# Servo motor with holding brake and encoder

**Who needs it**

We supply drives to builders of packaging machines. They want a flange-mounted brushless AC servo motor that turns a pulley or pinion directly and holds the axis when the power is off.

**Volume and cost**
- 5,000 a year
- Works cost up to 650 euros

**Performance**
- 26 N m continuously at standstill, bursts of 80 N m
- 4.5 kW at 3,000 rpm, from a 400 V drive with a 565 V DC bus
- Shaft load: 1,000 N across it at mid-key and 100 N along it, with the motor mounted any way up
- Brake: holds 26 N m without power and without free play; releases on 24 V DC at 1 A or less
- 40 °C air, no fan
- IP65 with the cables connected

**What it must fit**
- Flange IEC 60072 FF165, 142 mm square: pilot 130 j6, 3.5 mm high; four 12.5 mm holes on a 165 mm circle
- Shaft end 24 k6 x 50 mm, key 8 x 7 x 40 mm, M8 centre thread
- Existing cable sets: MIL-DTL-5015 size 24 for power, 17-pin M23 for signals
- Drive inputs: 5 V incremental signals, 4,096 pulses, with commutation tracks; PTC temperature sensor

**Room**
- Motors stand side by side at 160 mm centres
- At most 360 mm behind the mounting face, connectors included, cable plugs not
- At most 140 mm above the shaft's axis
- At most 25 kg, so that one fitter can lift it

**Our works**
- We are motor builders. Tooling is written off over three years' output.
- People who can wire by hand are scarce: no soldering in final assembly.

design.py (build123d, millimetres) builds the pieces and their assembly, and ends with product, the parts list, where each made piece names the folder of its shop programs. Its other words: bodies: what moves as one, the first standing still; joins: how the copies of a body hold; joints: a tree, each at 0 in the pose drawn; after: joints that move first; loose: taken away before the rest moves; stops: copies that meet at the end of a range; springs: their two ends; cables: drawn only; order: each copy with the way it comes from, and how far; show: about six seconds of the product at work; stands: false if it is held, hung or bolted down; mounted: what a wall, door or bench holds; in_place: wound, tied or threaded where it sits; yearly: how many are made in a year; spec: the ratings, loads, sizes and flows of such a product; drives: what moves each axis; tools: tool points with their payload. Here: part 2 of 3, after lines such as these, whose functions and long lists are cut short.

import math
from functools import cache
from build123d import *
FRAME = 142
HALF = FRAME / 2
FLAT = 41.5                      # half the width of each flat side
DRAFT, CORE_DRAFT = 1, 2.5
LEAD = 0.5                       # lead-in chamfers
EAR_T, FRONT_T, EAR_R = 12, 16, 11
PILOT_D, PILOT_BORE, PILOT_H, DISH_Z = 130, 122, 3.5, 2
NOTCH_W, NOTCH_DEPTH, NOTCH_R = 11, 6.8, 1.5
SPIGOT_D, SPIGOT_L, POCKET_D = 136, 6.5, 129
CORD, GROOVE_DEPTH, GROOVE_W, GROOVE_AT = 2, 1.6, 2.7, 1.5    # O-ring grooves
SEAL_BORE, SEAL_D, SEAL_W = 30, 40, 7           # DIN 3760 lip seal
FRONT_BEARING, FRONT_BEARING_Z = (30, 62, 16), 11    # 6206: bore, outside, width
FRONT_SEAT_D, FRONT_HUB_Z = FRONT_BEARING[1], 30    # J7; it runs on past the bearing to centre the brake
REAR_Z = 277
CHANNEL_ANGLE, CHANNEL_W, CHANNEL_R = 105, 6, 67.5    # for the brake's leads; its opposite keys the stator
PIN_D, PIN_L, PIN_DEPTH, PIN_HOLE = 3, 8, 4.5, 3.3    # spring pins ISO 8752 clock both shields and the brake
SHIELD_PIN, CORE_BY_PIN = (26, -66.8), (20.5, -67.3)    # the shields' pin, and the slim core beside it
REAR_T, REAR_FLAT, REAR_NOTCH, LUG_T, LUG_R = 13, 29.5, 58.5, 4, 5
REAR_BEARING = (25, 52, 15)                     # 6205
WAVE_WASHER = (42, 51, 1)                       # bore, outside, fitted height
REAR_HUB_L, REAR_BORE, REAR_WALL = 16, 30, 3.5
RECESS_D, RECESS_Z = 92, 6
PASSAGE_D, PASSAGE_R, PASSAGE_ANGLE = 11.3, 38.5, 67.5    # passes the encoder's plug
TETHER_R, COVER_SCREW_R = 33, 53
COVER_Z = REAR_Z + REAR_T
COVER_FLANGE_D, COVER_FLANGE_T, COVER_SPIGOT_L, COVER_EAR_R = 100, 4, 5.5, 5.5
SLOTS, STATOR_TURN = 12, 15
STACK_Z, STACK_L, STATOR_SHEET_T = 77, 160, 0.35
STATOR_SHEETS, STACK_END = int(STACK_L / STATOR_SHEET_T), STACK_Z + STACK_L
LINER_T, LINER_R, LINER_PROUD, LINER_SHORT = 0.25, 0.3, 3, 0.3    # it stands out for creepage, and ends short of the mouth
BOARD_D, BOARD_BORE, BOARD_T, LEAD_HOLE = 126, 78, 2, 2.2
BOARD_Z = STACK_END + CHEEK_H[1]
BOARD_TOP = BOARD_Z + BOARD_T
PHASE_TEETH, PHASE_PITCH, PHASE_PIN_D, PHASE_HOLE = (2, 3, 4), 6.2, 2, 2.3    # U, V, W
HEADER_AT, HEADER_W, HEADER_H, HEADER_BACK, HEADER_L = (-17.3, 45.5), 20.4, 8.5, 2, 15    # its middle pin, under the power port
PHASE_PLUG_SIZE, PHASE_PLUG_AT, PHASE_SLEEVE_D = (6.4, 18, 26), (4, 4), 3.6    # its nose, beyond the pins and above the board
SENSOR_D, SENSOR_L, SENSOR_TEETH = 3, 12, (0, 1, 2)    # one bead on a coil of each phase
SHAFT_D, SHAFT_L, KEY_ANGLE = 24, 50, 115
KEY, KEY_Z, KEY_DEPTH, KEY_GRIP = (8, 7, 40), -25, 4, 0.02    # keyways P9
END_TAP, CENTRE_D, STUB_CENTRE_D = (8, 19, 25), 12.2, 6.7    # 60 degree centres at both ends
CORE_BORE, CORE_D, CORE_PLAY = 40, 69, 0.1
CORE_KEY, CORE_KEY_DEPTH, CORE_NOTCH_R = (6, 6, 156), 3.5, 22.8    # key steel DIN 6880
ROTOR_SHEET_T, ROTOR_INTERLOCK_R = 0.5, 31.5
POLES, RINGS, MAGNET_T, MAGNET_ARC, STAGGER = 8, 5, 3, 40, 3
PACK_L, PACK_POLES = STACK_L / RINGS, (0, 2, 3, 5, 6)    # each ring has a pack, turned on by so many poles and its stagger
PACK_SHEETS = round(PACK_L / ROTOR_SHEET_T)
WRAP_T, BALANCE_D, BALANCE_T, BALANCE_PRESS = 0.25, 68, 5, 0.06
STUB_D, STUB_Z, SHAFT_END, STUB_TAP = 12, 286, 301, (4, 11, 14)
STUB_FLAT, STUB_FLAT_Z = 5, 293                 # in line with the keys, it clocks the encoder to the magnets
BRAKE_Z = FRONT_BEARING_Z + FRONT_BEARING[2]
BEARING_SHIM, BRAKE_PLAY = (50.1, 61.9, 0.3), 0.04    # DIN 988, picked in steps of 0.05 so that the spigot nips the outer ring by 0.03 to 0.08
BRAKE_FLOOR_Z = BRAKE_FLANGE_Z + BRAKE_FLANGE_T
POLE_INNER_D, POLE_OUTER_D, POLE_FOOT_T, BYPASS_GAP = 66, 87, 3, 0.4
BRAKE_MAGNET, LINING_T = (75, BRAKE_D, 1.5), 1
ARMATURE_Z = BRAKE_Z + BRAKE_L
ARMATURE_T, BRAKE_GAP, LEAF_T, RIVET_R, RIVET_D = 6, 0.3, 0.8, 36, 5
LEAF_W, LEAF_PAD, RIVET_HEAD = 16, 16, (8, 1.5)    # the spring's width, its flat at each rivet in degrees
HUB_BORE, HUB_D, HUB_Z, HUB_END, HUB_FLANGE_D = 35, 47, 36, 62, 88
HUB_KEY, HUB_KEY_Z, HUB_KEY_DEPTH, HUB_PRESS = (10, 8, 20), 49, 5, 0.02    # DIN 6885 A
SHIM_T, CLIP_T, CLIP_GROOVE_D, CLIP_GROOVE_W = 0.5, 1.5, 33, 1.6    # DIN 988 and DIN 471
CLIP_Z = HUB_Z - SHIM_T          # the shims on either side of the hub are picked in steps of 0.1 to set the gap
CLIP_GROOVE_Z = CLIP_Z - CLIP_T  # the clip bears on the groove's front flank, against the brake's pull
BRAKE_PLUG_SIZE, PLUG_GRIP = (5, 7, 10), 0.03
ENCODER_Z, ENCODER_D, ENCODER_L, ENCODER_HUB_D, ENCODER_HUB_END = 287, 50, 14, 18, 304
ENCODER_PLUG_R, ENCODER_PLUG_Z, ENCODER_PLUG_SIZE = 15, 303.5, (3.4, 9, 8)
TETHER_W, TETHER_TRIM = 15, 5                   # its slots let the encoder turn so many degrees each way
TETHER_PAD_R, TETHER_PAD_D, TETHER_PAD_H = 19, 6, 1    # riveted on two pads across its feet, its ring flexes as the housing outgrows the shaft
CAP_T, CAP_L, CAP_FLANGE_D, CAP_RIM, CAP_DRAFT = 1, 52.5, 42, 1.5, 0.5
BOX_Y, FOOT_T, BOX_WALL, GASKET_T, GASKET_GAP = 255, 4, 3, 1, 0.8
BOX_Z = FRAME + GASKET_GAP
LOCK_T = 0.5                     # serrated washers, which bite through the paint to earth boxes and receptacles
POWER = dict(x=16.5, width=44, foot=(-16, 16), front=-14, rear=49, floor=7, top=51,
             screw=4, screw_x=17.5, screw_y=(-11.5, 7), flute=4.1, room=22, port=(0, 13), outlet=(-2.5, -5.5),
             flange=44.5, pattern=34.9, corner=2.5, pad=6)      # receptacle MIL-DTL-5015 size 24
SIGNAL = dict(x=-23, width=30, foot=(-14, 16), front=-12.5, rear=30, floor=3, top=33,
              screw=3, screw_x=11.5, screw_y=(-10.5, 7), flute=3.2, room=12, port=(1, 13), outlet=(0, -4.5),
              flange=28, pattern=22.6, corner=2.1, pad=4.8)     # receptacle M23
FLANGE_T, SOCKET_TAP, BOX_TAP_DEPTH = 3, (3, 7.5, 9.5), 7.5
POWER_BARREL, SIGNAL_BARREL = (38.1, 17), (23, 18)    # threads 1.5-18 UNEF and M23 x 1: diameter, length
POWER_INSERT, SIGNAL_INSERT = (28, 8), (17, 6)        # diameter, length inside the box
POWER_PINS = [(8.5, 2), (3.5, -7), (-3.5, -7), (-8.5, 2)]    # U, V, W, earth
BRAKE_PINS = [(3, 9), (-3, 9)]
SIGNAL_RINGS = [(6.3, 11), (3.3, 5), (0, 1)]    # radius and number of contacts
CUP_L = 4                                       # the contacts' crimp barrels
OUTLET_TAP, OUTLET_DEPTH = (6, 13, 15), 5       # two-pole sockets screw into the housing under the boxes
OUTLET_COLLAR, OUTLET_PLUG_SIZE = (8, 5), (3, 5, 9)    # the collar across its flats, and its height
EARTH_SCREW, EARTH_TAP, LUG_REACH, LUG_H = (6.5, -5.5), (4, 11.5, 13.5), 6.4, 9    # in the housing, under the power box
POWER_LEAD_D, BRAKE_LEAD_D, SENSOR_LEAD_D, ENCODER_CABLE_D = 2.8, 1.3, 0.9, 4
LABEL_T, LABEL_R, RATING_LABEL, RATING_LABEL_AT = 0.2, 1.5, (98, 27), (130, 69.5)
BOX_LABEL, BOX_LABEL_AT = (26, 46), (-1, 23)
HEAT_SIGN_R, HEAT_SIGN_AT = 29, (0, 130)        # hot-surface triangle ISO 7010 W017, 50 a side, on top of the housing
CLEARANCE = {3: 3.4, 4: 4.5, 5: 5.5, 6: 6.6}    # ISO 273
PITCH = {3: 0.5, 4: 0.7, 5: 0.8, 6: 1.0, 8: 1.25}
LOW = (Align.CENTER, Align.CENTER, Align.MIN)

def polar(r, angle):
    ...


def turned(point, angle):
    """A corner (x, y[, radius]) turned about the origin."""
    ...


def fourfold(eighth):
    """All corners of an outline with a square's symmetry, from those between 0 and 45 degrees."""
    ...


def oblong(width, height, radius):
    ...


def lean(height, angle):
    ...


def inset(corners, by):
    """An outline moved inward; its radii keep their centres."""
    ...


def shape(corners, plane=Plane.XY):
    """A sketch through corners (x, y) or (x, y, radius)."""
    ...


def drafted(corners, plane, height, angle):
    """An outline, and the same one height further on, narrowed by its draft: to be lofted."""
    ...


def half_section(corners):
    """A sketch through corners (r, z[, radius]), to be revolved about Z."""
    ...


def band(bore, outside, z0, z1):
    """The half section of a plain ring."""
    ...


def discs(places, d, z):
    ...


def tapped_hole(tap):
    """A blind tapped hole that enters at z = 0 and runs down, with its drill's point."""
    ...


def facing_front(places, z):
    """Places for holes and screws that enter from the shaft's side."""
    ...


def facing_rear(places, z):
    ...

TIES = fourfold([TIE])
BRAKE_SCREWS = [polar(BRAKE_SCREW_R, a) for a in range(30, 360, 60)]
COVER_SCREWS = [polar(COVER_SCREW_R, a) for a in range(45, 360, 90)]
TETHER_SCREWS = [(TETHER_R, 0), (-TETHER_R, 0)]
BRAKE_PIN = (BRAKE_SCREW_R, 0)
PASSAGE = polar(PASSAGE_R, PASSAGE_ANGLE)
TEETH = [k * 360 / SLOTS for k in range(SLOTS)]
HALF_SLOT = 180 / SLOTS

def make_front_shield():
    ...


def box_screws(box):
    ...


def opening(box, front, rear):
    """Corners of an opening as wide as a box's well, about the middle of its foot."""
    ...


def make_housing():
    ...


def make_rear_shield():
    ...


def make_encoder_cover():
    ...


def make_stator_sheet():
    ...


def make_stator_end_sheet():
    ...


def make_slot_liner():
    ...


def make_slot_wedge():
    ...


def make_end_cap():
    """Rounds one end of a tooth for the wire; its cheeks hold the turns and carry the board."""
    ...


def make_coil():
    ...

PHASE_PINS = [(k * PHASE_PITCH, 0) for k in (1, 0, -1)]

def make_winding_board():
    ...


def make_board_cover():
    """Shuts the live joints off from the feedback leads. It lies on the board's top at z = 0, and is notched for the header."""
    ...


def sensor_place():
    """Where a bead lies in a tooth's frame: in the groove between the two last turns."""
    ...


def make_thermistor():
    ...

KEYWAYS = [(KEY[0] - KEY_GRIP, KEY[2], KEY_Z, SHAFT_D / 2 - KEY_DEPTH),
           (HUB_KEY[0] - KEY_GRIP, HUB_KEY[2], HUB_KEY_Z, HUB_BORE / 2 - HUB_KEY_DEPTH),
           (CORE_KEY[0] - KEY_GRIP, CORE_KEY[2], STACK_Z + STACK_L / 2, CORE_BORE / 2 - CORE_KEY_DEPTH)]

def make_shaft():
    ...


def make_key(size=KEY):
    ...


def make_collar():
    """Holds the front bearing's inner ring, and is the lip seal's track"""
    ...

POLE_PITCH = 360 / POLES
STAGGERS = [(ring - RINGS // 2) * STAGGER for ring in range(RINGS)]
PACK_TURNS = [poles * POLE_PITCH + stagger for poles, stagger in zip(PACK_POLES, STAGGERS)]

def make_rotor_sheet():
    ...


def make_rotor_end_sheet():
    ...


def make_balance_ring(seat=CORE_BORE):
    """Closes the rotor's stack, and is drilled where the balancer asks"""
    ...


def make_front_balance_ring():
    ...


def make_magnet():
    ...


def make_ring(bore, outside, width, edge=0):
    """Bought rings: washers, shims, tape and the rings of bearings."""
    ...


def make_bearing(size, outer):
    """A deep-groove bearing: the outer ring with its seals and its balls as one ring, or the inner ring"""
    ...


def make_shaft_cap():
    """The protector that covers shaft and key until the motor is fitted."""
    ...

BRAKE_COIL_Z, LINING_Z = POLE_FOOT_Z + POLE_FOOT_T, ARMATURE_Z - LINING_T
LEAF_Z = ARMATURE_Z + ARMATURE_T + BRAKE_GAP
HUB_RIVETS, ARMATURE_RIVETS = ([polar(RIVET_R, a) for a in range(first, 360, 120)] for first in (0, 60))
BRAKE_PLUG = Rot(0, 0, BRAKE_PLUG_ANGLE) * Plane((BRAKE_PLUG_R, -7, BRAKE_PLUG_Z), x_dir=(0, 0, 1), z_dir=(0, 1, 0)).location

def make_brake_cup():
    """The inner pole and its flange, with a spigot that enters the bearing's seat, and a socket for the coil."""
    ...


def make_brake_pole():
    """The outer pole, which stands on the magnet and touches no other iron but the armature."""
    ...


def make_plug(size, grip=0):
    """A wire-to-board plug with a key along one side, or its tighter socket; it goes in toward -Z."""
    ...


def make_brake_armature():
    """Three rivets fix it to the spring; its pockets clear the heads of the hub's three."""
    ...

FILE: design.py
def make_brake_spring():
    """A ring riveted in turn to the hub and to the armature; the closed brake draws it into three waves."""
    cuts = [Rot(0, 0, 60 * k + side * LEAF_PAD / 2) * Pos(0, 0, -BRAKE_GAP * (k % 2)) for k in range(6) for side in (-1, 1)]
    strip = band(2 * RIVET_R - LEAF_W, 2 * RIVET_R + LEAF_W, 0, LEAF_T)
    with BuildPart() as part:
        for start, end in zip(cuts, cuts[1:] + cuts[:1]):
            loft([start * strip, end * strip], ruled=True)
        with Locations(*HUB_RIVETS, *ARMATURE_RIVETS):
            Hole(RIVET_D / 2)
    return part.part


def make_brake_hub():
    length, flange, (head, height) = HUB_END - HUB_Z, LEAF_Z + LEAF_T - HUB_Z, RIVET_HEAD
    with BuildPart() as part:
        revolve(half_section([(HUB_BORE / 2, 0), (HUB_D / 2, 0), (HUB_D / 2, flange), (HUB_FLANGE_D / 2, flange),
                              (HUB_FLANGE_D / 2, length), (HUB_BORE / 2 + LEAD, length), (HUB_BORE / 2, length - LEAD)]), Axis.Z)
        Box(HUB_BORE / 2 - HUB_KEY_DEPTH + HUB_KEY[1] + 0.3, HUB_KEY[0] - KEY_GRIP, length,
            align=(Align.MIN, Align.CENTER, Align.MIN), mode=Mode.SUBTRACT)
        with Locations(*ARMATURE_RIVETS):
            Hole((head + 1) / 2)
        extrude(discs(HUB_RIVETS, RIVET_D, flange), -LEAF_T)
        extrude(discs(HUB_RIVETS, head, flange - LEAF_T), -height)
    return part.part


def make_circlip():
    with BuildPart() as part:
        with BuildSketch():
            with Locations((-0.8, 0)):
                Circle(CLIP_GROOVE_D / 2 + 3.1)
            with Locations(*[polar(CLIP_GROOVE_D / 2 + 2.8, a) for a in (-13, 13)]):
                Circle(2.8)
                Circle(1.25, mode=Mode.SUBTRACT)
            Circle(CLIP_GROOVE_D / 2, mode=Mode.SUBTRACT)
            Rectangle(CLIP_GROOVE_D, 3, align=(Align.MIN, Align.CENTER), mode=Mode.SUBTRACT)
        extrude(amount=CLIP_T)
    return part.part


# ---------------------------------------------------------------- encoder, a bought unit
ENCODER_PLUG = Rot(0, 0, PASSAGE_ANGLE) * Pos(ENCODER_PLUG_R, 0, ENCODER_PLUG_Z - ENCODER_Z) * Rot(0, 90, 0) * Rot(0, 0, 180)


def make_encoder_body():
    r, hub = ENCODER_D / 2, ENCODER_HUB_D / 2 + 0.05
    with BuildPart() as part:
        revolve(half_section([(hub, 0), (r, 0), (r, ENCODER_L, 1), (hub, ENCODER_L), (hub, ENCODER_L - 1.5), (r - 1.5, ENCODER_L - 1.5),
                              (r - 1.5, 2), (hub + 3, 2), (hub + 3, 5), (hub, 5)]), Axis.Z)
        extrude(discs([(0, TETHER_PAD_R), (0, -TETHER_PAD_R)], TETHER_PAD_D, 0), -TETHER_PAD_H)
        with BuildSketch(Plane.XY.offset(ENCODER_L)):
            with PolarLocations(ENCODER_PLUG_R + 2, 1, PASSAGE_ANGLE):
                Rectangle(6, ENCODER_PLUG_SIZE[1] + 2)
        extrude(amount=5.6)
        with Locations(ENCODER_PLUG):
            add(make_plug(ENCODER_PLUG_SIZE, PLUG_GRIP), mode=Mode.SUBTRACT)
    return part.part


def make_encoder_hub():
    """The blind hollow shaft with its code disc. A central screw draws it against the stub's shoulder, and a flat clocks it."""
    mouth, floor, end = STUB_Z - ENCODER_Z, SHAFT_END + LEAD - ENCODER_Z, ENCODER_HUB_END - ENCODER_Z
    r, hole = STUB_D / 2, CLEARANCE[STUB_TAP[0]] / 2
    with BuildPart() as part:
        revolve(half_section([(r, mouth + LEAD), (r + LEAD, mouth), (ENCODER_HUB_D / 2, mouth), (ENCODER_HUB_D / 2, end), (hole, end),
                              (hole, floor), (r, floor)]), Axis.Z)
        revolve(band(STUB_D, ENCODER_D - 8, 5.1, 6), Axis.Z)
        with Locations((STUB_FLAT + 0.02, 0, floor)):
            Box(2, 8, SHAFT_END - STUB_FLAT_Z - LEAD, align=(Align.MIN, Align.CENTER, Align.MAX))
    return part.part


def make_encoder_tether():
    t, rise, bend, tip = 0.3, ENCODER_Z - TETHER_PAD_H - REAR_Z - RECESS_Z, ENCODER_D / 2 + 2, TETHER_R + 4
    side = [(bend, rise), (bend + t, t), (tip, t), (tip, 0), (bend, 0), (bend - t, rise - t)]
    with BuildPart() as part:
        extrude(shape(side + [(-x, z) for x, z in reversed(side)], Plane.XZ), ENCODER_D / 2, both=True)
        with BuildSketch():
            Circle(ENCODER_D / 2 - 2)
            RectangleRounded(2 * tip, TETHER_W, 3)
            Circle(REAR_BORE / 2, mode=Mode.SUBTRACT)
            for x, _ in TETHER_SCREWS:
                SlotArc(Edge.make_three_point_arc(*[polar(x, a) for a in (-TETHER_TRIM, 0, TETHER_TRIM)]), CLEARANCE[3], mode=Mode.SUBTRACT)
        extrude(amount=rise, mode=Mode.INTERSECT)
    return part.part


# ---------------------------------------------------------------- connector boxes
def box_middle(box):
    """The height of the receptacle's axis above the foot."""
    return (box["floor"] + box["top"]) / 2


def socket_screws(box):
    return [turned((box["pattern"] / 2, box["pattern"] / 2), a) for a in range(0, 360, 90)]


def socket_face(box):
    """The rear face of a box, about the receptacle's axis."""
    return Plane((0, box["rear"], box_middle(box)), x_dir=(-1, 0, 0), z_dir=(0, 1, 0))


def box_undercut(box):
    """The room under the hood, behind the foot."""
    y, far = box["foot"][1], box["rear"] + 60
    with BuildPart() as part:
        extrude(shape([(y - 0.05, -1), (y + 0.3, box["floor"], 1), (far, box["floor"]), (far, -1)], Plane.YZ), 60, both=True)
    return part.part


def box_well(box):
    """The room that rises from the foot"""
    w, front, rear = box["room"] / 2, box["front"] + BOX_WALL, box["foot"][1] - BOX_WALL
    between = sum(box["screw_y"]) / 2
    bay = [(w, between - 4, 1), (w + 6.5, between, 1.8), (w, between + 4, 1)] if box is POWER else []    # in the rib between the flutes
    side = [(w, front, 3), *bay, (w, rear, 3)]
    with BuildPart() as part:
        loft(drafted(side + [(-x, y, r) for x, y, r in reversed(side)], Plane.XY, box["top"] - BOX_WALL, 1.5), ruled=True)
    return part.part


def box_room(box):
    """The room behind the receptacle, with its window to the well"""
    flat, corner = box["width"] / 2 - BOX_WALL, box["pattern"] - 3.2 * math.sqrt(2)
    depth = box["rear"] - box["screw_y"][1] - box["flute"] - BOX_WALL - 1.5
    with BuildPart() as part:
        extrude(shape(fourfold([(flat, corner - flat, 3)])), depth, taper=1.5)
        extrude(shape(oblong(box["room"] - 2.6, 2 * flat - 3.4, 2), Plane.XY.offset(depth)), 6.5, taper=3)
    return socket_face(box).location * Rot(180, 0, 0) * part.part


def box_casting(box):
    w, x, r, corner = box["width"] / 2 + lean(box["top"] / 2, DRAFT), box["screw_x"], box["flute"], box["corner"]
    (first, second), end = box["screw_y"], box["rear"] + 5
    side = [(x - r, box["front"], corner), (x - r, first + r, r - 0.2), (w, first + r, corner), (w, second - r, corner),
            (x - r, second - r, r - 0.2), (x - r, second + r, r - 0.2), (w, second + r, corner), (w, end, corner)]
    with BuildPart() as part:
        # The body is fluted over its four screws
        loft(drafted(side + [(-p[0], *p[1:]) for p in reversed(side)], Plane.XY, box["top"], DRAFT), ruled=True)
        fillet(part.edges().group_by(Axis.Z)[-1], corner - 1.1)
        front = box["foot"][0]
        extrude(shape([(-w - 0.3, front, 3), (w + 0.3, front, 3), (w + 0.3, end), (-w - 0.3, end)]), FOOT_T, taper=2)
        split(bisect_by=socket_face(box), keep=Keep.BOTTOM)
        for room in (box_undercut, box_well, box_room):
            add(room(box), mode=Mode.SUBTRACT)
        # Pads that reach through the gasket: the screws clamp metal, and the rubber is squeezed by a fifth
        extrude(discs(box_screws(box), box["pad"], 0), -GASKET_GAP, taper=3)
    return part.part


def make_box(box):
    with BuildPart() as part:
        add(box_casting(box))
        extrude(discs(box_screws(box), CLEARANCE[box["screw"]], -GASKET_GAP), FOOT_T + GASKET_GAP, mode=Mode.SUBTRACT)
        with Locations(*[socket_face(box).location * Pos(x, y) for x, y in socket_screws(box)]):
            add(tapped_hole(SOCKET_TAP), mode=Mode.SUBTRACT)
    return part.part


def make_power_box():
    return make_box(POWER)


def make_signal_box():
    return make_box(SIGNAL)


def gasket_outline():
    w, front, rear = FLAT - 1.3, POWER["foot"][0] - 1.7, POWER["foot"][1]
    return [(-w, front, 4), (w, front, 4), (w, rear, 1), (-w, rear, 1)]


def gasket_port(box):
    """A little smaller than the well, and just inside the port's sides and rear, to keep the leads off their edges."""
    return [(x + box["x"], y, r) for x, y, r in inset(opening(box, box["front"] + BOX_WALL, box["port"][1]), 0.3)]


def gasket_hole(box):
    return box["pad"] + 0.3


def make_box_gasket():
    with BuildPart() as part:
        with BuildSketch():
            add(shape(gasket_outline()))
            for box in (POWER, SIGNAL):
                add(shape(gasket_port(box)), mode=Mode.SUBTRACT)
                with Locations(*[(x + box["x"], y) for x, y in box_screws(box)]):
                    Circle(gasket_hole(box) / 2, mode=Mode.SUBTRACT)
        extrude(amount=GASKET_T)
    return part.part


def make_flange_plate(box, bore, thickness):
    """The square flange of a receptacle, and its gasket."""
    with BuildPart() as part:
        with BuildSketch():
            RectangleRounded(box["flange"], box["flange"], 2)
            Circle(bore / 2, mode=Mode.SUBTRACT)
            with Locations(*socket_screws(box)):
                Circle(CLEARANCE[3] / 2, mode=Mode.SUBTRACT)
        extrude(amount=thickness)
    return part.part


def socket_spigot(box):
    return box["width"] - 2 * BOX_WALL - 0.4


def make_receptacle(box, barrel, insert):
    (d, length), seat = barrel, insert[0] / 2
    end, spigot_r = FLANGE_T + length, socket_spigot(box) / 2
    with BuildPart() as part:
        add(make_flange_plate(box, insert[0], FLANGE_T))
        revolve(half_section([(seat, -3), (spigot_r - LEAD, -3), (spigot_r, LEAD - 3), (spigot_r, 0), (d / 2, FLANGE_T), (d / 2, end - LEAD),
                              (d / 2 - LEAD, end), (d / 2 - 2, end), (d / 2 - 2, 6), (seat, 6)]), Axis.Z)
        with Locations((0, d / 2 - 2.2, 6)):
            Box(2, 1.6, end - 7, align=LOW)     # the key
    return part.part


def make_insert(insert, contacts):
    d, length = insert
    with BuildPart() as part:
        extrude(discs([(0, 0)], d, -length), length + 6)
        for places, pin in contacts:
            with Locations(*places):
                Hole(pin / 2)
    return part.part


def make_contact(pin, cup, insert):
    root = -insert[1]
    with BuildPart() as part:
        revolve(half_section([(0, root - CUP_L), (cup / 2, root - CUP_L), (cup / 2, root), (pin / 2, root),
                              (pin / 2, 15, 0.4 * pin), (0, 15)]), Axis.Z)
    return part.part


SIGNAL_PINS = [polar(r, 360 * k / count) for r, count in SIGNAL_RINGS for k in range(count)]


def make_dust_cap(barrel, tab):
    """Pushed over a receptacle's barrel; the tab is to pull it off by."""
    r, end = barrel[0] / 2 - 0.03, CAP_T
    with BuildPart() as part:
        revolve(half_section([(0, 0), (r, 0), (r, -10), (r + CAP_T, -10), (r + CAP_T, end, 1), (0, end)]), Axis.Z)
        with BuildSketch(Plane.XY.offset(-4)):
            Circle(r + CAP_T + tab)
            Circle(r + CAP_T / 2, mode=Mode.SUBTRACT)
            add(shape([(0, 0), polar(2 * r, 125), polar(2 * r, 186)]), mode=Mode.INTERSECT)
        extrude(amount=4)
    return part.part


def make_label(size):
    with BuildPart() as part:
        with BuildSketch():
            RectangleRounded(*size, LABEL_R)
        extrude(amount=LABEL_T)
    return part.part


def make_rating_label():
    return make_label(RATING_LABEL)


def make_box_label():
    return make_label(BOX_LABEL)


def make_heat_sign():
    with BuildPart() as part:
        extrude(shape([(*polar(HEAT_SIGN_R, a), LABEL_R) for a in (90, 210, 330)]), LABEL_T)
    return part.part


# ---------------------------------------------------------------- standard parts
def make_screw(d, length, button=False):
    """ISO 4762, or ISO 7380 with a button head."""
    head, height, key = (9.5, 2.75, 3) if button else {3: (5.5, 3, 2.5), 4: (7, 4, 3), 5: (8.5, 5, 4), 6: (10, 6, 5)}[d]
    top = [(head / 2, 0.5), (head / 2 - 1.4, height, 3)] if button else [(head / 2, 0.9 * height), (head / 2 - 0.1 * d, height)]
    with BuildPart() as part:
        revolve(half_section([(0, -length), (0.38 * d, -length), (d / 2, 0.12 * d - length), (d / 2, 0), (head / 2, 0), *top, (0, height)]), Axis.Z)
        with BuildSketch(Plane.XY.offset(height)):
            RegularPolygon(key / 2, 6, major_radius=False)
        extrude(amount=-0.55 * height, mode=Mode.SUBTRACT)
    return part.part


def make_spring_pin():
    """Drawn closed, as it sits in its hole"""
    return make_ring(0.55 * PIN_D, PIN_D + 0.04, PIN_L, 0.25)


def make_o_ring(bore):
    with BuildPart() as part:
        Torus((bore + CORD) / 2, CORD / 2)
    return part.part


def make_lip_seal():
    r, outside = SEAL_BORE / 2, SEAL_D / 2 + 0.1      # its rubber case is oversize
    with BuildPart() as part:
        revolve(half_section([(r + 0.6, 0), (outside, 0), (outside, SEAL_W - LEAD), (outside - LEAD, SEAL_W), (outside - 1.5, SEAL_W), (outside - 1.5, 1.5),
                              (r + 1.8, 1.5), (r + 1.8, 6), (r + 0.7, 6), (r - 0.2, 5), (r + 0.6, 3)]), Axis.Z)
    return part.part


def make_grommet():
    """A push-in bush that closes round the encoder's cable; its flange lies on z = 0, and its slit is left out"""
    bore, r = ENCODER_CABLE_D / 2 + 0.1, PASSAGE_D / 2
    with BuildPart() as part:
        revolve(half_section([(bore, -5), (r - 0.65, -5), (r - 0.15, -4), (r + 0.05, 0), (r + 0.85, 0), (r + 0.85, 1.2, 0.5), (bore, 1.2)]), Axis.Z)
    return part.part


def make_earth_lug():
    """An angled ring terminal for 2.5 mm2; its barrel stands up on +Y."""
    with BuildPart() as part:
        with BuildSketch():
            Circle(4)
            Rectangle(3.6, LUG_REACH, align=(Align.CENTER, Align.MIN))
            Circle(2.15, mode=Mode.SUBTRACT)
        extrude(amount=0.8)
        extrude(discs([(0, LUG_REACH)], 4.4, 0.4), LUG_H - 0.4)
    return part.part


# The header's frame lies on the board at its middle pin, and its mouth faces +Y.
PHASE_PLUG = Plane((0, *PHASE_PLUG_AT), x_dir=(0, 0, 1), z_dir=(0, 1, 0)).location
PHASE_SLEEVES = [(0, x) for x, _ in PHASE_PINS]
PHASE_PIN_L = 7                  # inside the plug


def make_phase_terminal():
    """One of the header's right-angle pins; it ends flush with the board's underside."""
    nose, height = PHASE_PLUG_AT
    with BuildPart() as part:
        with BuildLine(Plane.YZ) as line:
            FilletPolyline((0, -BOARD_T), (0, height), (nose + PHASE_PIN_L, height), radius=PHASE_PIN_D)
        sweep(discs([(0, 0)], PHASE_PIN_D, -BOARD_T), line.wire())
    return part.part


def make_phase_header():
    with BuildPart() as part:
        with Locations((0, -HEADER_BACK)):
            Box(HEADER_W, HEADER_L, HEADER_H, align=(Align.CENTER, Align.MIN, Align.MIN))
        with Locations(PHASE_PLUG):
            add(make_plug(PHASE_PLUG_SIZE, PLUG_GRIP), mode=Mode.SUBTRACT)
        with Locations(*PHASE_PINS):
            add(make_phase_terminal(), mode=Mode.SUBTRACT)
    return part.part


def make_phase_plug():
    with BuildPart() as part:
        add(make_plug(PHASE_PLUG_SIZE))
        with Locations(*PHASE_SLEEVES):
            Hole(PHASE_SLEEVE_D / 2)
    return part.part


def make_phase_sleeve():
    """A crimp socket in the plug."""
    with BuildPart() as part:
        extrude(discs([(0, 0)], PHASE_SLEEVE_D, 0), PHASE_PLUG_SIZE[2])
        extrude(discs([(0, 0)], PHASE_PIN_D, 0), PHASE_PIN_L + 1, mode=Mode.SUBTRACT)
    return part.part


def make_outlet():
    """A two-pole socket that is screwed into the housing, down to its hexagon."""
    r, (flats, height) = OUTLET_TAP[0] / 2, OUTLET_COLLAR
    with BuildPart() as part:
        revolve(half_section([(0, -OUTLET_DEPTH), (r - LEAD, -OUTLET_DEPTH), (r, LEAD - OUTLET_DEPTH), (r, 0), (0, 0)]), Axis.Z)
        with BuildSketch():
            RegularPolygon(flats / 2, 6, major_radius=False)
        extrude(amount=height)
        add(make_plug(OUTLET_PLUG_SIZE, PLUG_GRIP), mode=Mode.SUBTRACT)
    return part.part


# ---------------------------------------------------------------- places in the product
MOTOR = Plane((0, 0, HALF), x_dir=(-1, 0, 0), z_dir=(0, 1, 0)).location
STATOR = MOTOR * Rot(0, 0, STATOR_TURN)
ROTOR = MOTOR * Rot(0, 0, KEY_ANGLE)
GROOVE_MID = GROOVE_AT + GROOVE_W / 2


def at(z, frame=MOTOR, angle=0):
    return frame * Location((0, 0, z), (0, 0, angle))


def on_top(box):
    return Pos(box["x"], BOX_Y, BOX_Z)


def socket(box):
    return on_top(box) * socket_face(box).offset(GASKET_GAP).location


def on_housing(box, place):
    return on_top(box) * Pos(*place, -GASKET_GAP)


def outlet(box):
    return on_housing(box, box["outlet"])


EARTH = on_housing(POWER, EARTH_SCREW)
HEADER = at(BOARD_TOP) * Pos(*HEADER_AT)
SENSORS = [at(STACK_END + 2 - SENSOR_L, STATOR, TEETH[k]) * Pos(*sensor_place()) for k in SENSOR_TEETH]
PACKS = [at(STACK_Z + ring * PACK_L, ROTOR, turn) for ring, turn in enumerate(PACK_TURNS)]
STATOR_LEVELS = [STACK_Z + k * STACK_L / STATOR_SHEETS for k in range(STATOR_SHEETS)]
PIN_PROUD = PIN_L - PIN_DEPTH

if __name__ == "__main__":
    stator_sheet, rotor_sheet, liner, end_cap = make_stator_sheet(), make_rotor_sheet(), make_slot_liner(), make_end_cap()
    coil, magnet, rotor_end_sheet, wave_washer = make_coil(), make_magnet(), make_rotor_end_sheet(), make_ring(*WAVE_WASHER)
    shield_ring, brake_washer, m3_screw = make_o_ring(SPIGOT_D - 2 * CORD), make_ring(4.3, 9, 0.8), make_screw(3, 10)
    flange_screw, brake_screw, rear_screw = make_screw(6, 20), make_screw(4, 16), make_screw(5, 12, button=True)
    m4_screw, tether_screw, box_screw = make_screw(4, 12), make_screw(3, 6), make_screw(4, 10)
    power_pin, brake_pin, signal_pin = make_contact(2.4, 3.8, POWER_INSERT), make_contact(1.6, 2.4, POWER_INSERT), make_contact(1, 1.6, SIGNAL_INSERT)
    wedge, terminal, sleeve, squeeze = make_slot_wedge(), make_phase_terminal(), make_phase_sleeve(), (GASKET_GAP - GASKET_T) / 2
    shim, m4_lock, m3_lock = make_ring(HUB_BORE + 0.1, 45, SHIM_T), make_ring(4.3, 7, LOCK_T), make_ring(3.2, 5.5, LOCK_T)
    spring_pin, thermistor = make_spring_pin(), make_thermistor()
    assembly = Compound(children=[
        at(FRONT_T) * make_housing(),  # Housing-1
        at(0) * make_front_shield(),  # Front shield-1
        at(REAR_Z) * make_rear_shield(),  # Rear shield-1
        at(COVER_Z) * make_encoder_cover(),  # Encoder cover-1
        *[at(z) * Pos(*SHIELD_PIN) * spring_pin for z in (FRONT_T - PIN_PROUD, REAR_Z - PIN_DEPTH)],  # Spring pin
        at(FRONT_HUB_Z - PIN_DEPTH) * Pos(*BRAKE_PIN) * spring_pin,  # Spring pin-3
        *[MOTOR * place * flange_screw for place in facing_front(TIES, NOTCH_DEPTH)],  # Flange screw
        *[MOTOR * place * rear_screw for place in facing_rear(TIES, REAR_Z + LUG_T)],  # Rear screw
        *[MOTOR * place * m4_screw for place in facing_rear(COVER_SCREWS, COVER_Z + COVER_FLANGE_T)],  # Cover screw
        *[at(z) * shield_ring for z in (FRONT_T + GROOVE_MID, REAR_Z - GROOVE_MID)],  # Shield O-ring
        at(COVER_Z - GROOVE_MID) * make_o_ring(RECESS_D - 2 * CORD),  # Cover O-ring-1
        at(DISH_Z) * make_lip_seal(),  # Lip seal-1
        at(FRONT_BEARING_Z) * make_bearing(FRONT_BEARING, True),  # Front bearing outer-1
        at(FRONT_BEARING_Z) * make_bearing(FRONT_BEARING, False),  # Front bearing inner-1
        at(BRAKE_Z) * make_ring(*BEARING_SHIM),  # Bearing shim-1
        at(REAR_Z - REAR_BEARING[2]) * make_bearing(REAR_BEARING, True),  # Rear bearing outer-1
        at(REAR_Z - REAR_BEARING[2]) * make_bearing(REAR_BEARING, False),  # Rear bearing inner-1
        *[at(REAR_Z + k * WAVE_WASHER[2]) * wave_washer for k in range(2)],  # Wave washer
        *[at(z, STATOR) * stator_sheet for z in STATOR_LEVELS[:-1]],  # Stator sheet
        at(STATOR_LEVELS[-1], STATOR) * make_stator_end_sheet(),  # Stator end sheet-1
        *[at(STACK_Z - LINER_PROUD, STATOR, a + HALF_SLOT) * liner for a in TEETH],  # Slot liner
        *[at(STACK_Z - LINER_PROUD, STATOR, a + HALF_SLOT) * wedge for a in TEETH],  # Slot wedge
        *[at(STACK_Z, STATOR, a) * Rot(180, 0, 0) * end_cap for a in TEETH],  # Tooth end cap
        *[at(STACK_END, STATOR, a) * end_cap for a in TEETH],  # Tooth end cap
        *[at(STACK_Z, STATOR, a) * coil for a in TEETH],  # Coil
        *[place * thermistor for place in SENSORS],  # Thermistor
        at(BOARD_Z, STATOR) * make_winding_board(),  # Winding board-1
        at(BOARD_TOP) * make_board_cover(),  # Board cover-1
        HEADER * make_phase_header(),  # Phase header-1
        *[HEADER * Pos(*pin) * terminal for pin in PHASE_PINS],  # Phase terminal
        HEADER * PHASE_PLUG * make_phase_plug(),  # Phase plug-1
        *[HEADER * PHASE_PLUG * Pos(*place) * sleeve for place in PHASE_SLEEVES],  # Phase sleeve
        ROTOR * make_shaft(),  # Shaft-1
        at(KEY_Z, ROTOR) * Pos(KEYWAYS[0][3], 0) * make_key(),  # Output key-1
        at(KEYWAYS[2][2], ROTOR) * Pos(KEYWAYS[2][3], 0) * make_key(CORE_KEY),  # Core key-1
        ROTOR * make_collar(),  # Collar-1
        ROTOR * make_shaft_cap(),  # Shaft cap-1
        at(STACK_Z - BALANCE_T, ROTOR) * make_front_balance_ring(),  # Front balance ring-1
        at(STACK_END, ROTOR) * make_balance_ring(),  # Balance ring-1
        *[at(k * ROTOR_SHEET_T, pack) * rotor_sheet for pack in PACKS for k in range(PACK_SHEETS - 1)],  # Rotor sheet
        *[at(PACK_L - ROTOR_SHEET_T, pack) * rotor_end_sheet for pack in PACKS],  # Rotor end sheet
        *[at(STACK_Z + ring * PACK_L, ROTOR, (pole + 0.5) * POLE_PITCH + stagger - MAGNET_ARC / 2) * magnet
          for ring, stagger in enumerate(STAGGERS) for pole in range(POLES)],  # Magnet
        at(STACK_Z, ROTOR) * make_ring(CORE_D + 2 * MAGNET_T, CORE_D + 2 * (MAGNET_T + WRAP_T), STACK_L),  # Rotor wrap-1
        at(0) * make_brake_cup(),  # Brake cup-1
        at(BRAKE_FLOOR_Z) * make_ring(*BRAKE_MAGNET),  # Brake magnet-1
        at(0) * make_brake_pole(),  # Brake pole-1
        at(BRAKE_COIL_Z) * make_ring(POLE_INNER_D, POLE_OUTER_D, LINING_Z - BRAKE_COIL_Z),  # Brake coil-1
        at(LINING_Z) * make_ring(POLE_INNER_D, POLE_OUTER_D, LINING_T),  # Brake friction ring-1
        MOTOR * BRAKE_PLUG * make_plug(BRAKE_PLUG_SIZE),  # Brake plug-1
        *[MOTOR * place * brake_washer for place in facing_rear(BRAKE_SCREWS, BRAKE_FLOOR_Z)],  # Brake washer
        *[MOTOR * place * brake_screw for place in facing_rear(BRAKE_SCREWS, BRAKE_FLOOR_Z + 0.8)],  # Brake screw
        at(ARMATURE_Z, ROTOR) * make_brake_armature(),  # Brake armature-1
        at(LEAF_Z, ROTOR) * make_brake_spring(),  # Brake spring-1
        at(HUB_Z, ROTOR) * make_brake_hub(),  # Brake hub-1
        at(HUB_KEY_Z, ROTOR) * Pos(KEYWAYS[1][3], 0) * make_key(HUB_KEY),  # Brake key-1
        *[at(z, ROTOR) * shim for z in (HUB_END, CLIP_Z)],  # Brake shim
        at(CLIP_GROOVE_Z, ROTOR) * make_circlip(),  # Circlip-1
        at(ENCODER_Z) * make_encoder_body(),  # Encoder body-1
        at(ENCODER_Z + 8) * make_ring(ENCODER_HUB_D + 2, ENCODER_D - 3, 1.6),  # Encoder board-1
        at(REAR_Z + RECESS_Z) * make_encoder_tether(),  # Encoder tether-1
        at(ENCODER_Z, ROTOR) * make_encoder_hub(),  # Encoder hub-1
        at(ENCODER_HUB_END, ROTOR) * m4_lock,  # Encoder washer-1
        at(ENCODER_HUB_END + LOCK_T, ROTOR) * m4_screw,  # Encoder screw-1
        at(ENCODER_Z) * ENCODER_PLUG * make_plug(ENCODER_PLUG_SIZE),  # Encoder plug-1
        *[MOTOR * place * tether_screw for place in facing_rear(TETHER_SCREWS, REAR_Z + RECESS_Z + 0.3)],  # Tether screw
        at(REAR_Z + RECESS_Z) * Pos(*PASSAGE) * make_grommet(),  # Grommet-1
        EARTH * make_earth_lug(),  # Earth lug-1
        EARTH * Pos(0, 0, 0.8) * make_ring(4.3, 8, 0.8),  # Earth washer-1
        EARTH * Pos(0, 0, 1.6) * box_screw,  # Earth screw-1
        outlet(POWER) * make_outlet(),  # Brake outlet-1
        outlet(POWER) * make_plug(OUTLET_PLUG_SIZE),  # Brake supply plug-1
        outlet(SIGNAL) * make_outlet(),  # Sensor outlet-1
        outlet(SIGNAL) * make_plug(OUTLET_PLUG_SIZE),  # Sensor plug-1
        Pos(0, BOX_Y, FRAME + squeeze) * make_box_gasket(),  # Box gasket-1
        on_top(POWER) * make_power_box(),  # Power box-1
        on_top(SIGNAL) * make_signal_box(),  # Signal box-1
        *[on_top(POWER) * place * m4_lock for place in facing_rear(box_screws(POWER), FOOT_T)],  # Power box washer

        *[on_top(SIGNAL) * place * m3_lock for place in facing_rear(box_screws(SIGNAL), FOOT_T)],  # Signal box washer
        *[on_top(POWER) * place * box_screw for place in facing_rear(box_screws(POWER), FOOT_T + LOCK_T)],  # Power box screw
        *[on_top(SIGNAL) * place * m3_screw for place in facing_rear(box_screws(SIGNAL), FOOT_T + LOCK_T)],  # Signal box screw
        socket(POWER) * Pos(0, 0, squeeze - GASKET_GAP) * make_flange_plate(POWER, socket_spigot(POWER) + 0.4, GASKET_T),  # Power gasket-1
        socket(POWER) * make_receptacle(POWER, POWER_BARREL, POWER_INSERT),  # Power receptacle-1
        socket(POWER) * make_insert(POWER_INSERT, [(POWER_PINS, 2.4), (BRAKE_PINS, 1.6)]),  # Power insert-1
        *[socket(POWER) * Pos(x, y) * power_pin for x, y in POWER_PINS],  # Power contact
        *[socket(POWER) * Pos(x, y) * brake_pin for x, y in BRAKE_PINS],  # Brake contact
        socket(POWER) * Pos(0, 0, FLANGE_T + POWER_BARREL[1]) * make_dust_cap(POWER_BARREL, 2.5),  # Power dust cap-1
        socket(SIGNAL) * Pos(0, 0, squeeze - GASKET_GAP) * make_flange_plate(SIGNAL, socket_spigot(SIGNAL) + 0.4, GASKET_T),  # Signal gasket-1
        socket(SIGNAL) * make_receptacle(SIGNAL, SIGNAL_BARREL, SIGNAL_INSERT),  # Signal receptacle-1
        socket(SIGNAL) * make_insert(SIGNAL_INSERT, [(SIGNAL_PINS, 1)]),  # Signal insert-1
        *[socket(SIGNAL) * Pos(x, y) * signal_pin for x, y in SIGNAL_PINS],  # Signal contact
        socket(SIGNAL) * Pos(0, 0, FLANGE_T + SIGNAL_BARREL[1]) * make_dust_cap(SIGNAL_BARREL, 1.5),  # Signal dust cap-1
        *[socket(box) * place * m3_lock for box in (POWER, SIGNAL) for place in facing_rear(socket_screws(box), FLANGE_T)],  # Receptacle washer
        *[socket(box) * place * m3_screw for box in (POWER, SIGNAL) for place in facing_rear(socket_screws(box), FLANGE_T + LOCK_T)],  # Receptacle screw
        Plane.YZ.offset(HALF).location * Pos(*RATING_LABEL_AT) * make_rating_label(),  # Rating label-1
        on_top(POWER) * Pos(*BOX_LABEL_AT, POWER["top"]) * make_box_label(),  # Box label-1
        Pos(*HEAT_SIGN_AT, FRAME) * make_heat_sign(),  # Heat sign-1
    ])


# ---------------------------------------------------------------- wiring
def via(place, point, way):
    """A cable's point and direction, given in a piece's own frame."""
    start = (place * Pos(*point)).position
    return ["frame", [round(v, 2) for v in start], [round(v, 3) for v in ((place * Pos(*point) * Pos(*way)).position - start).normalized()]]


def round_axis(r, angle, z, way):
    """A cable's point at a radius and an angle; its direction is outward, anticlockwise and rearward."""
    return via(at(z, angle=angle), (r, 0, 0), way)


def to_contact(box, pin, insert):
    return via(socket(box), (*pin, -insert[1] - CUP_L), (0, 0, 1))


def power_loop(x, pin, front=-5, top=41, radius=10):
    """A lead's slack in the power box: up the well's front, over, and down to its contact."""
    return [via(on_top(POWER), (x, front, top - radius), (0, 0, 1)), via(on_top(POWER), (x, front + radius, top), (0, 1, 0)),
            to_contact(POWER, pin, POWER_INSERT)]


def from_outlet(box, side):
    return via(outlet(box), (0, 1.2 * side, OUTLET_PLUG_SIZE[2]), (0, 0, 1))


def into_outlet(box, side):
    return via(outlet(box), (1.2 * side, 0, -OUTLET_DEPTH), (0, 0, 1))


LOOP_PLANES = (-7.6, -3, 3, 7.6)    # U, V, W and earth lie side by side


def phase_lead(k):
    return [via(HEADER * PHASE_PLUG, (*PHASE_SLEEVES[k], PHASE_PLUG_SIZE[2]), (0, 0, 1)), *power_loop(LOOP_PLANES[k], POWER_PINS[k])]


def brake_supply_lead(side):
    return [from_outlet(POWER, side), *power_loop(0.75 * side, BRAKE_PINS[side > 0], front=-8, top=44, radius=7)]


def brake_lead(side):
    """From the brake a hairpin of slack lies along the bore, short of the armature; then the lead follows the channel."""
    r, low, high, turn, floor = 62 + 0.8 * side, BRAKE_FLOOR_Z + 2, BRAKE_FLOOR_Z + 11, 160, CHANNEL_R - 0.9
    return [via(MOTOR * BRAKE_PLUG, (0, 1.2 * side, BRAKE_PLUG_SIZE[2]), (0, 0, 1)),
            round_axis(r, 140, low, (0, 1, 0)), round_axis(r, turn, low, (0, 1, 0)), round_axis(r, turn + 4, (low + high) / 2, (0, 0, 1)),
            round_axis(r, turn, high, (0, -1, 0)), round_axis(r, CHANNEL_ANGLE + 9, high, (0, -1, 0)),
            *[via(at(0, angle=CHANNEL_ANGLE), (x, 1.2 * side, z), (0, 0, 1)) for x, z in ((r, high + 9), (floor, STACK_Z - 4), (floor, STACK_END - 2))],
            via(outlet(POWER), (1.2 * side, -4.5, -OUTLET_DEPTH - 4.5), (0, 1, 0)), into_outlet(POWER, side)]


def sensor_link(k):
    """Joins two beads in series, behind the coils' cheeks."""
    angle = STATOR_TURN + TEETH[SENSOR_TEETH[k + 1]]
    return [via(SENSORS[k], (0, 0.6, SENSOR_L), (0, 0, 1)), round_axis(62, angle - 9, STACK_END + 7, (0, 1, 0)),
            round_axis(62, angle + 7.5, STACK_END + 7, (0, 1, 0)), via(SENSORS[k + 1], (0, -0.6, SENSOR_L), (0, 0, -1))]


def under_outlet(side):
    """A thermistor's lead turns up into the socket's hole."""
    return [via(outlet(SIGNAL), (4.4 * side, 0, -12.8), (-side, 0, 0)), via(outlet(SIGNAL), (1.2 * side, 0, -9.6), (0, 0, 1)),
            into_outlet(SIGNAL, side)]


sensor_leads = [[via(SENSORS[0], (0, -0.6, SENSOR_L), (0, 0, 1)), round_axis(62, 35, STACK_END + 10.5, (0, 1, 0)),
                 round_axis(62.5, 55, STACK_END + 13, (0, 1, 0.05)), *under_outlet(-1)],
                [via(SENSORS[-1], (0, 0.6, SENSOR_L), (0, 0, 1)), round_axis(62, 82, STACK_END + 11, (0, -1, 0.4)), *under_outlet(1)]]


def sensor_supply_lead(side):
    """Its slack lies in two bends beside the encoder's cable."""
    bends = [(-5.5, 23, 1), (1.5, 23, -1), (1.5, 12, -1), (8.5, 12, 1)]
    return [from_outlet(SIGNAL, side), *[via(on_top(SIGNAL), (3.3 * side, y, z), (0, 0, way)) for y, z, way in bends],
            via(on_top(SIGNAL), (2.8 * side, 13, 22), (0, 1, 0.4)), to_contact(SIGNAL, SIGNAL_PINS[4 if side > 0 else 2], SIGNAL_INSERT)]


earth_lead = [via(EARTH, (0, LUG_REACH, LUG_H), (0, 0, 1)), *power_loop(LOOP_PLANES[3], POWER_PINS[3], top=43)]
encoder_cable = [via(at(ENCODER_Z) * ENCODER_PLUG, (0, 0, ENCODER_PLUG_SIZE[2]), (0, 0, 1)),
                 *[via(MOTOR, (*PASSAGE, z), (0, 0, -1)) for z in (COVER_Z - 0.5, REAR_Z + 0.5)],
                 round_axis(51, PASSAGE_ANGLE, BOARD_TOP + 6, (1, 0, 0)), round_axis(65, PASSAGE_ANGLE + 2, BOARD_TOP + 5.6, (1, 0.25, -0.08)),
                 via(on_top(SIGNAL), (0, 7.5, 4.5), (0, 0, 1)), to_contact(SIGNAL, (0, 0), SIGNAL_INSERT)]


# ---------------------------------------------------------------- the product
def copies(name, count, first=1):
    return [f"{name}-{k}" for k in range(first, first + count)]


def made(folder, material, finish, **more):
    return {"folder": folder, "material": material, "finish": finish, **more}


def bought(name, material, finish, grams, **more):
    return {"bought": name, "material": material, "finish": finish, "grams": grams, **more}


def put(names, way, travel):
    return {"put": [names] if isinstance(names, str) else names, "from": way, "travel": travel}


def stacked(name, sheets):
    """A pack, as the die presses its sheets together."""
    return {"group": name, "steps": [{"put": sheets[:1]}, *[put(sheet, REAR, 5) for sheet in sheets[1:]]]}


def fitted_box(name, contacts, first):
    """A box with its receptacle, whose contacts are crimped to their leads beforehand."""
    return {"group": f"{name.lower()} end", "steps": [
        {"put": [f"{name} box-1"]},
        put(f"{name} gasket-1", REAR, 20),
        put([f"{name} receptacle-1", f"{name} insert-1", *contacts], REAR, 30),
        put(copies("Receptacle washer", 4, first), REAR, 30),
        put(copies("Receptacle screw", 4, first), REAR, 35),
        put(f"{name} dust cap-1", REAR, 30)]}


def leaf_end(rivet, z):
    return [round(v, 2) for v in (at(z + LEAF_T / 2, ROTOR) * Pos(*rivet)).position]


def outward(angle):
    x, z = polar(1, angle)
    return [-x, 0, z]


FRONT, REAR, UP = [0, -1, 0], [0, 1, 0], [0, 0, 1]
BLACK = "#232325 paint"
BRAKE_FIELD = "permanent-magnet holding brake 32 N m, 24 V 20 W: field assembly"
BRAKE_ROTOR = "permanent-magnet holding brake 32 N m: armature set"
ENCODER = "hollow-shaft incremental encoder 4096 ppr with commutation tracks, 5 V 0.5 W"
POWER_SOCKET = "power receptacle MIL-DTL-5015 size 24, 600 V, 4 crimp contacts 23 A and 2 of 13 A"
SIGNAL_SOCKET = "signal receptacle M23, 17 crimp contacts, flange 22.6"
HEADER_UNIT = "keyed right-angle board header, 3 poles, pitch 6.2, 600 V 25 A, 150 C"
PHASE_PLUG_UNIT = "keyed crimp plug, 3 poles, pitch 6.2, 600 V 25 A, 150 C"
OUTLET, OUTLET_PLUG = "keyed screw-in panel socket M6, 2 poles, 5 A", "keyed plug for the panel socket, 2 poles, 5 A"
OUTLET_THREAD = [{"male": True, "d": OUTLET_TAP[0], "pitch": PITCH[OUTLET_TAP[0]], "from": [0, 0, 0], "to": [0, 0, -OUTLET_DEPTH]}]
M4_LOCK = "serrated safety washer S4, 4.3 x 7 x 0.5"
M3_LOCK = "serrated safety washer S3, 3.2 x 5.5"
FIELD_PARTS = ["Brake cup-1", "Brake magnet-1", "Brake pole-1", "Brake coil-1", "Brake friction ring-1"]
ENCODER_PARTS = ["Encoder body-1", "Encoder board-1", "Encoder tether-1", "Encoder hub-1"]
MAGNETS = copies("Magnet", POLES * RINGS)
STATOR_PACK = [*copies("Stator sheet", STATOR_SHEETS - 1), "Stator end sheet-1"]
ROTOR_PACKS = [[*copies("Rotor sheet", PACK_SHEETS - 1, 1 + ring * (PACK_SHEETS - 1)), f"Rotor end sheet-{ring + 1}"] for ring in range(RINGS)]
ROTOR_CORE = [sheet for pack in ROTOR_PACKS for sheet in pack]
BALANCE_RINGS = ["Front balance ring-1", "Balance ring-1"]

product = {
    "name": "Flanged AC servo motor with holding brake, 26 N m",
    "yearly": 5000,
    "pieces": {
        "Housing": made("housing", "aluminium 6063-T6", BLACK),
        "Front shield": made("front_shield", "aluminium A380", "aluminium"),
        "Rear shield": made("rear_shield", "aluminium A380", BLACK),
        "Encoder cover": made("encoder_cover", "aluminium A380", BLACK),
        "Power box": made("power_box", "aluminium A380", BLACK),
        "Signal box": made("signal_box", "aluminium A380", BLACK),
        "Box gasket": made("box_gasket", "rubber FKM", "black rubber"),
        "Stator sheet": made("stator_sheet", "electrical steel M270-35A", "steel"),
        "Stator end sheet": made("stator_end_sheet", "electrical steel M270-35A", "steel"),
        "Slot liner": made("slot_liner", "PET", "#ece6cf plastic", flexible=True),
        "Slot wedge": made("slot_wedge", "PPSU", "#d9b868 plastic"),
        "Board cover": made("board_cover", "PA6-GF30 V0", "#e3d3a4 plastic"),
        "Tooth end cap": made("end_cap", "PA6-GF30 V0", "#e3d3a4 plastic"),
        "Coil": made("coil", "copper", "copper", flexible=True),
        "Winding board": made("winding_board", "FR4", "green"),
        "Shaft": made("shaft", "steel C45", "steel", threads=[
            {"male": False, "d": END_TAP[0], "pitch": PITCH[END_TAP[0]], "from": [0, 0, -SHAFT_L], "to": [0, 0, END_TAP[1] - SHAFT_L]},
            {"male": False, "d": STUB_TAP[0], "pitch": PITCH[STUB_TAP[0]], "from": [0, 0, SHAFT_END], "to": [0, 0, SHAFT_END - STUB_TAP[1]]}]),
        "Collar": made("collar", "bearing steel 100Cr6", "steel"),
        "Rotor sheet": made("rotor_sheet", "electrical steel M400-50A", "steel"),
        "Rotor end sheet": made("rotor_end_sheet", "electrical steel M400-50A", "steel"),
        "Balance ring": made("balance_ring", "alloy steel 42CrMo4", "steel"),
        "Front balance ring": made("front_balance_ring", "alloy steel 42CrMo4", "steel"),
        "Shaft cap": made("shaft_cap", "LDPE", "#111111 plastic", flexible=True),
        "Rating label": made("rating_label", "PET", "white plastic"),
        "Box label": made("box_label", "PET", "white plastic"),
        "Heat sign": made("heat_sign", "PET", "#f6c700 plastic"),
        "Magnet": bought("NdFeB arc magnet N38UH, 69 x 75 x 32, 40 degrees", "steel", "nickel", 18),
        "Rotor wrap": bought("glass banding tape 0.25, resin impregnated", "glass fibre", "#d8cf9a plastic", 17),
        "Front bearing outer": bought("ball bearing 6206-2RS C3, 30 x 62 x 16", "steel", "steel", 140),
        "Front bearing inner": bought("ball bearing 6206-2RS C3, 30 x 62 x 16", "steel", "steel", 60),
        "Rear bearing outer": {"bought": "BEARING 6205"},
        "Rear bearing inner": {"bought": "BEARING 6205"},
        # Two nested wave washers, squeezed from 3.55 to 2 for 200 N, outweigh the rated thrust and the rotor; they are drawn as plain rings
        "Wave washer": bought("wave spring washer 42 x 51 x 0.55 for a 6205, free height 3", "spring steel", "blackened steel", 3),
        "Lip seal": bought("lip seal DIN 3760 A 30 x 40 x 7", "rubber FKM", "black rubber", 6),
        "Shield O-ring": {"bought": "ORING 132x2", "material": "rubber FKM"},
        "Cover O-ring": {"bought": "ORING 88x2", "material": "rubber FKM"},
        "Output key": bought("parallel key DIN 6885 A 8 x 7 x 40", "steel", "steel", 17),
        "Brake key": bought("parallel key DIN 6885 A 10 x 8 x 20", "steel", "steel", 11),
        "Core key": bought("parallel key 6 x 6 x 156 with round ends, of key steel DIN 6880", "steel", "steel", 44),
        "Spring pin": bought("spring pin ISO 8752 3 x 8", "spring steel", "blackened steel", 0.3),
        "Bearing shim": bought("shim ring DIN 988 50 x 62 x 0.3", "steel", "steel", 2.5),
        "Brake shim": bought("shim ring DIN 988 35 x 45 x 0.5", "steel", "steel", 2.5),
        "Circlip": bought("circlip DIN 471 35 x 1.5", "spring steel", "blackened steel", 4, flexible=True),
        "Brake cup": bought(BRAKE_FIELD, "steel", "zinc steel", 673),
        "Brake pole": bought(BRAKE_FIELD, "steel", "zinc steel", 195),
        "Brake magnet": bought(BRAKE_FIELD, "steel", "nickel", 32),
        "Brake coil": bought(BRAKE_FIELD, "copper", "copper", 145),
        "Brake friction ring": bought(BRAKE_FIELD, "bakelite", "#5a4632 plastic", 5),
        "Brake hub": bought(BRAKE_ROTOR, "steel", "blackened steel", 247),
        "Brake spring": bought(BRAKE_ROTOR, "spring steel", "#3a4a78 paint", 20, flexible=True),
        "Brake armature": bought(BRAKE_ROTOR, "steel", "steel", 259),
        "Brake plug": bought("keyed plug, 2 poles, 5 A", "PA6", "white plastic", 1),
        "Encoder body": bought(ENCODER, "aluminium", "dark grey paint", 40),
        "Encoder board": bought(ENCODER, "FR4", "#1c6b34 plastic", 8),
        "Encoder tether": bought(ENCODER, "stainless steel 304", "stainless steel", 3),
        "Encoder hub": bought(ENCODER, "brass", "brass", 30),
        "Encoder plug": bought("keyed plug, 15 poles", "PA6", "white plastic", 1),
        "Encoder washer": bought(M4_LOCK, "spring steel", "blackened steel", 0.1),
        "Grommet": bought("slit push-in cable grommet 4 x 11", "rubber FKM", "black rubber", 1),
        "Thermistor": bought("bead of a triple PTC thermistor DIN 44082, 145 C, double-sleeved for 4 kV", "silicone", "#2c62b0 plastic", 0.5),
        "Phase header": bought(HEADER_UNIT, "PPS-GF40", "black plastic", 2.5),
        "Phase terminal": bought(HEADER_UNIT, "brass", "tin", 0.4),
        "Phase plug": bought(PHASE_PLUG_UNIT, "PPS-GF40", "black plastic", 3),
        "Phase sleeve": bought(PHASE_PLUG_UNIT, "brass", "tin", 1),
        "Brake outlet": bought(OUTLET, "PA6-GF30 V0", "white plastic", 0.6, threads=OUTLET_THREAD),
        "Sensor outlet": bought(OUTLET, "PA6-GF30 V0", "white plastic", 0.6, threads=OUTLET_THREAD),
        "Brake supply plug": bought(OUTLET_PLUG, "PA6-GF30 V0", "white plastic", 0.4),
        "Sensor plug": bought(OUTLET_PLUG, "PA6-GF30 V0", "white plastic", 0.4),
        "Earth lug": bought("ring terminal DIN 46234 4-2.5, angled", "copper", "tin", 1),
        "Earth washer": bought("serrated lock washer DIN 6798 A 4.3", "steel", "zinc steel", 0.3),
        "Power receptacle": bought(POWER_SOCKET, "aluminium", BLACK, 32),
        "Power insert": bought(POWER_SOCKET, "PBT-GF30 V0", "dark grey plastic", 13),
        "Power contact": bought(POWER_SOCKET, "brass", "brass", 1.3),
        "Brake contact": bought(POWER_SOCKET, "brass", "brass", 0.5),
        "Power gasket": bought("flange gasket for a size 24 receptacle, 1 mm", "rubber FKM", "black rubber", 1.5),
        "Power dust cap": bought("push-on dust cap for a size 24 receptacle", "LDPE", "#111111 plastic", 3),
        "Signal receptacle": bought(SIGNAL_SOCKET, "zinc", BLACK, 35),
        "Signal insert": bought(SIGNAL_SOCKET, "PBT-GF30 V0", "dark grey plastic", 4),
        "Signal contact": bought(SIGNAL_SOCKET, "brass", "brass", 0.2),
        "Signal gasket": bought("flange gasket for an M23 receptacle, 1 mm", "rubber FKM", "black rubber", 0.5),
        "Signal dust cap": bought("push-on dust cap for an M23 receptacle", "LDPE", "#111111 plastic", 1.5),
        "Power box washer": bought(M4_LOCK, "spring steel", "blackened steel", 0.1),
        "Signal box washer": bought(M3_LOCK, "spring steel", "blackened steel", 0.05),
        "Receptacle washer": bought(M3_LOCK, "spring steel", "blackened steel", 0.05),
        # Every screw is set in medium threadlocker, which also seals the box screws whose holes pass the housing's wall
        "Flange screw": {"bought": "ISO4762 M6x20", "finish": "zinc steel"},
        "Rear screw": {"bought": "ISO7380 M5x12", "finish": "blackened steel"},
        "Cover screw": {"bought": "ISO4762 M4x12", "finish": "blackened steel"},
        "Brake screw": {"bought": "ISO4762 M4x16"},
        "Brake washer": {"bought": "ISO7089 M4"},
        "Tether screw": {"bought": "ISO4762 M3x6"},
        "Encoder screw": {"bought": "ISO4762 M4x12"},
        "Earth screw": {"bought": "ISO4762 M4x10"},
        "Power box screw": {"bought": "ISO4762 M4x10", "finish": "blackened steel"},
        "Signal box screw": {"bought": "ISO4762 M3x10", "finish": "blackened steel"},
        "Receptacle screw": {"bought": "ISO4762 M3x10", "finish": "blackened steel"},
    },
    "bodies": {
        "frame": ["Housing-1"],
        "rotor": ["Shaft-1", "Output key-1", "Core key-1", "Collar-1", "Front bearing inner-1", "Rear bearing inner-1", *BALANCE_RINGS,
                  *ROTOR_CORE, *MAGNETS, "Rotor wrap-1", "Brake hub-1", "Brake spring-1", "Brake key-1",
                  *copies("Brake shim", 2), "Circlip-1", "Encoder hub-1", "Encoder washer-1", "Encoder screw-1"],
        "armature": ["Brake armature-1"],
        "cap": ["Shaft cap-1"],
    },
    "joins": [
        # Each sheet's pegs grip in the next
        *[[sheet, following, "press"] for pack in (STATOR_PACK, *ROTOR_PACKS) for sheet, following in zip(pack, pack[1:])],
        # The stack is shrunk in. With the housing at 110 C, 0.065 of the fit is left, which holds over 1000 N m
        *[[sheet, "Housing-1", "press"] for sheet in STATOR_PACK],
        # Varnish bonds the winding and its insulation
        *[[f"Slot liner-{k}", f"{name}-{k}", "glue"] for name in ("Coil", "Slot wedge") for k in range(1, SLOTS + 1)],
        *[[f"Tooth end cap-{k + 1}", STATOR_PACK[-1 if k >= SLOTS else 0], "glue"] for k in range(2 * SLOTS)],
        *[[f"Coil-{k % SLOTS + 1}", f"Tooth end cap-{k + 1}", "glue"] for k in range(2 * SLOTS)],
        *[[bead, f"Coil-{tooth + 1}", "glue"] for bead, tooth in zip(copies("Thermistor", 3), SENSOR_TEETH)],
        ["Board cover-1", "Winding board-1", "glue"],
        *[[name, "Winding board-1", "solder"] for name in copies("Coil", SLOTS) + copies("Phase terminal", 3)],
        *[[name, "Shaft-1", "press"] for name in ("Front bearing inner-1", "Rear bearing inner-1", "Collar-1", "Output key-1", "Brake key-1",
                                                  "Core key-1", "Brake hub-1", *BALANCE_RINGS)],
        *[[pin, piece, "press"] for pin, piece in zip(copies("Spring pin", 3), ("Housing-1", "Housing-1", "Front shield-1"))],
        ["Circlip-1", "Shaft-1", "snap"],
        # Retaining adhesive takes up the play of the keyed rotor packs
        *[[sheet, "Shaft-1", "glue"] for sheet in ROTOR_CORE],
        *[[name, ROTOR_PACKS[k // POLES][PACK_SHEETS // 2], "glue"] for k, name in enumerate(MAGNETS)],
        *[["Rotor wrap-1", name, "glue"] for name in MAGNETS],
        ["Lip seal-1", "Front shield-1", "press"],
        ["Grommet-1", "Rear shield-1", "press"],
        ["Brake plug-1", "Brake cup-1", "press"],
        ["Encoder plug-1", "Encoder body-1", "press"],
        ["Phase plug-1", "Phase header-1", "press"],
        ["Brake supply plug-1", "Brake outlet-1", "press"],
        ["Sensor plug-1", "Sensor outlet-1", "press"],
        ["Power dust cap-1", "Power receptacle-1", "press"],
        ["Signal dust cap-1", "Signal receptacle-1", "press"],
        ["Rating label-1", "Housing-1", "glue"],
        ["Box label-1", "Power box-1", "glue"],
        ["Heat sign-1", "Housing-1", "glue"],
    ],
    "joints": [
        {"name": "rotor", "type": "hinge", "on": "frame", "moves": "rotor", "at": [0, BRAKE_Z, HALF], "axis": REAR, "after": {"brake": BRAKE_GAP}},
        {"name": "brake", "type": "slide", "on": "rotor", "moves": "armature", "at": [0, ARMATURE_Z, HALF], "axis": REAR, "range": [0, BRAKE_GAP]},
        {"name": "cap", "type": "slide", "on": "rotor", "moves": "cap", "at": [0, 0, HALF], "axis": FRONT, "range": [0, 70], "loose": True},
    ],
    "stops": [
        {"joint": "brake", "at": 0, "between": ["Brake armature-1", "Brake cup-1"]},
        {"joint": "brake", "at": BRAKE_GAP, "between": ["Brake armature-1", "Brake hub-1"]},
    ],
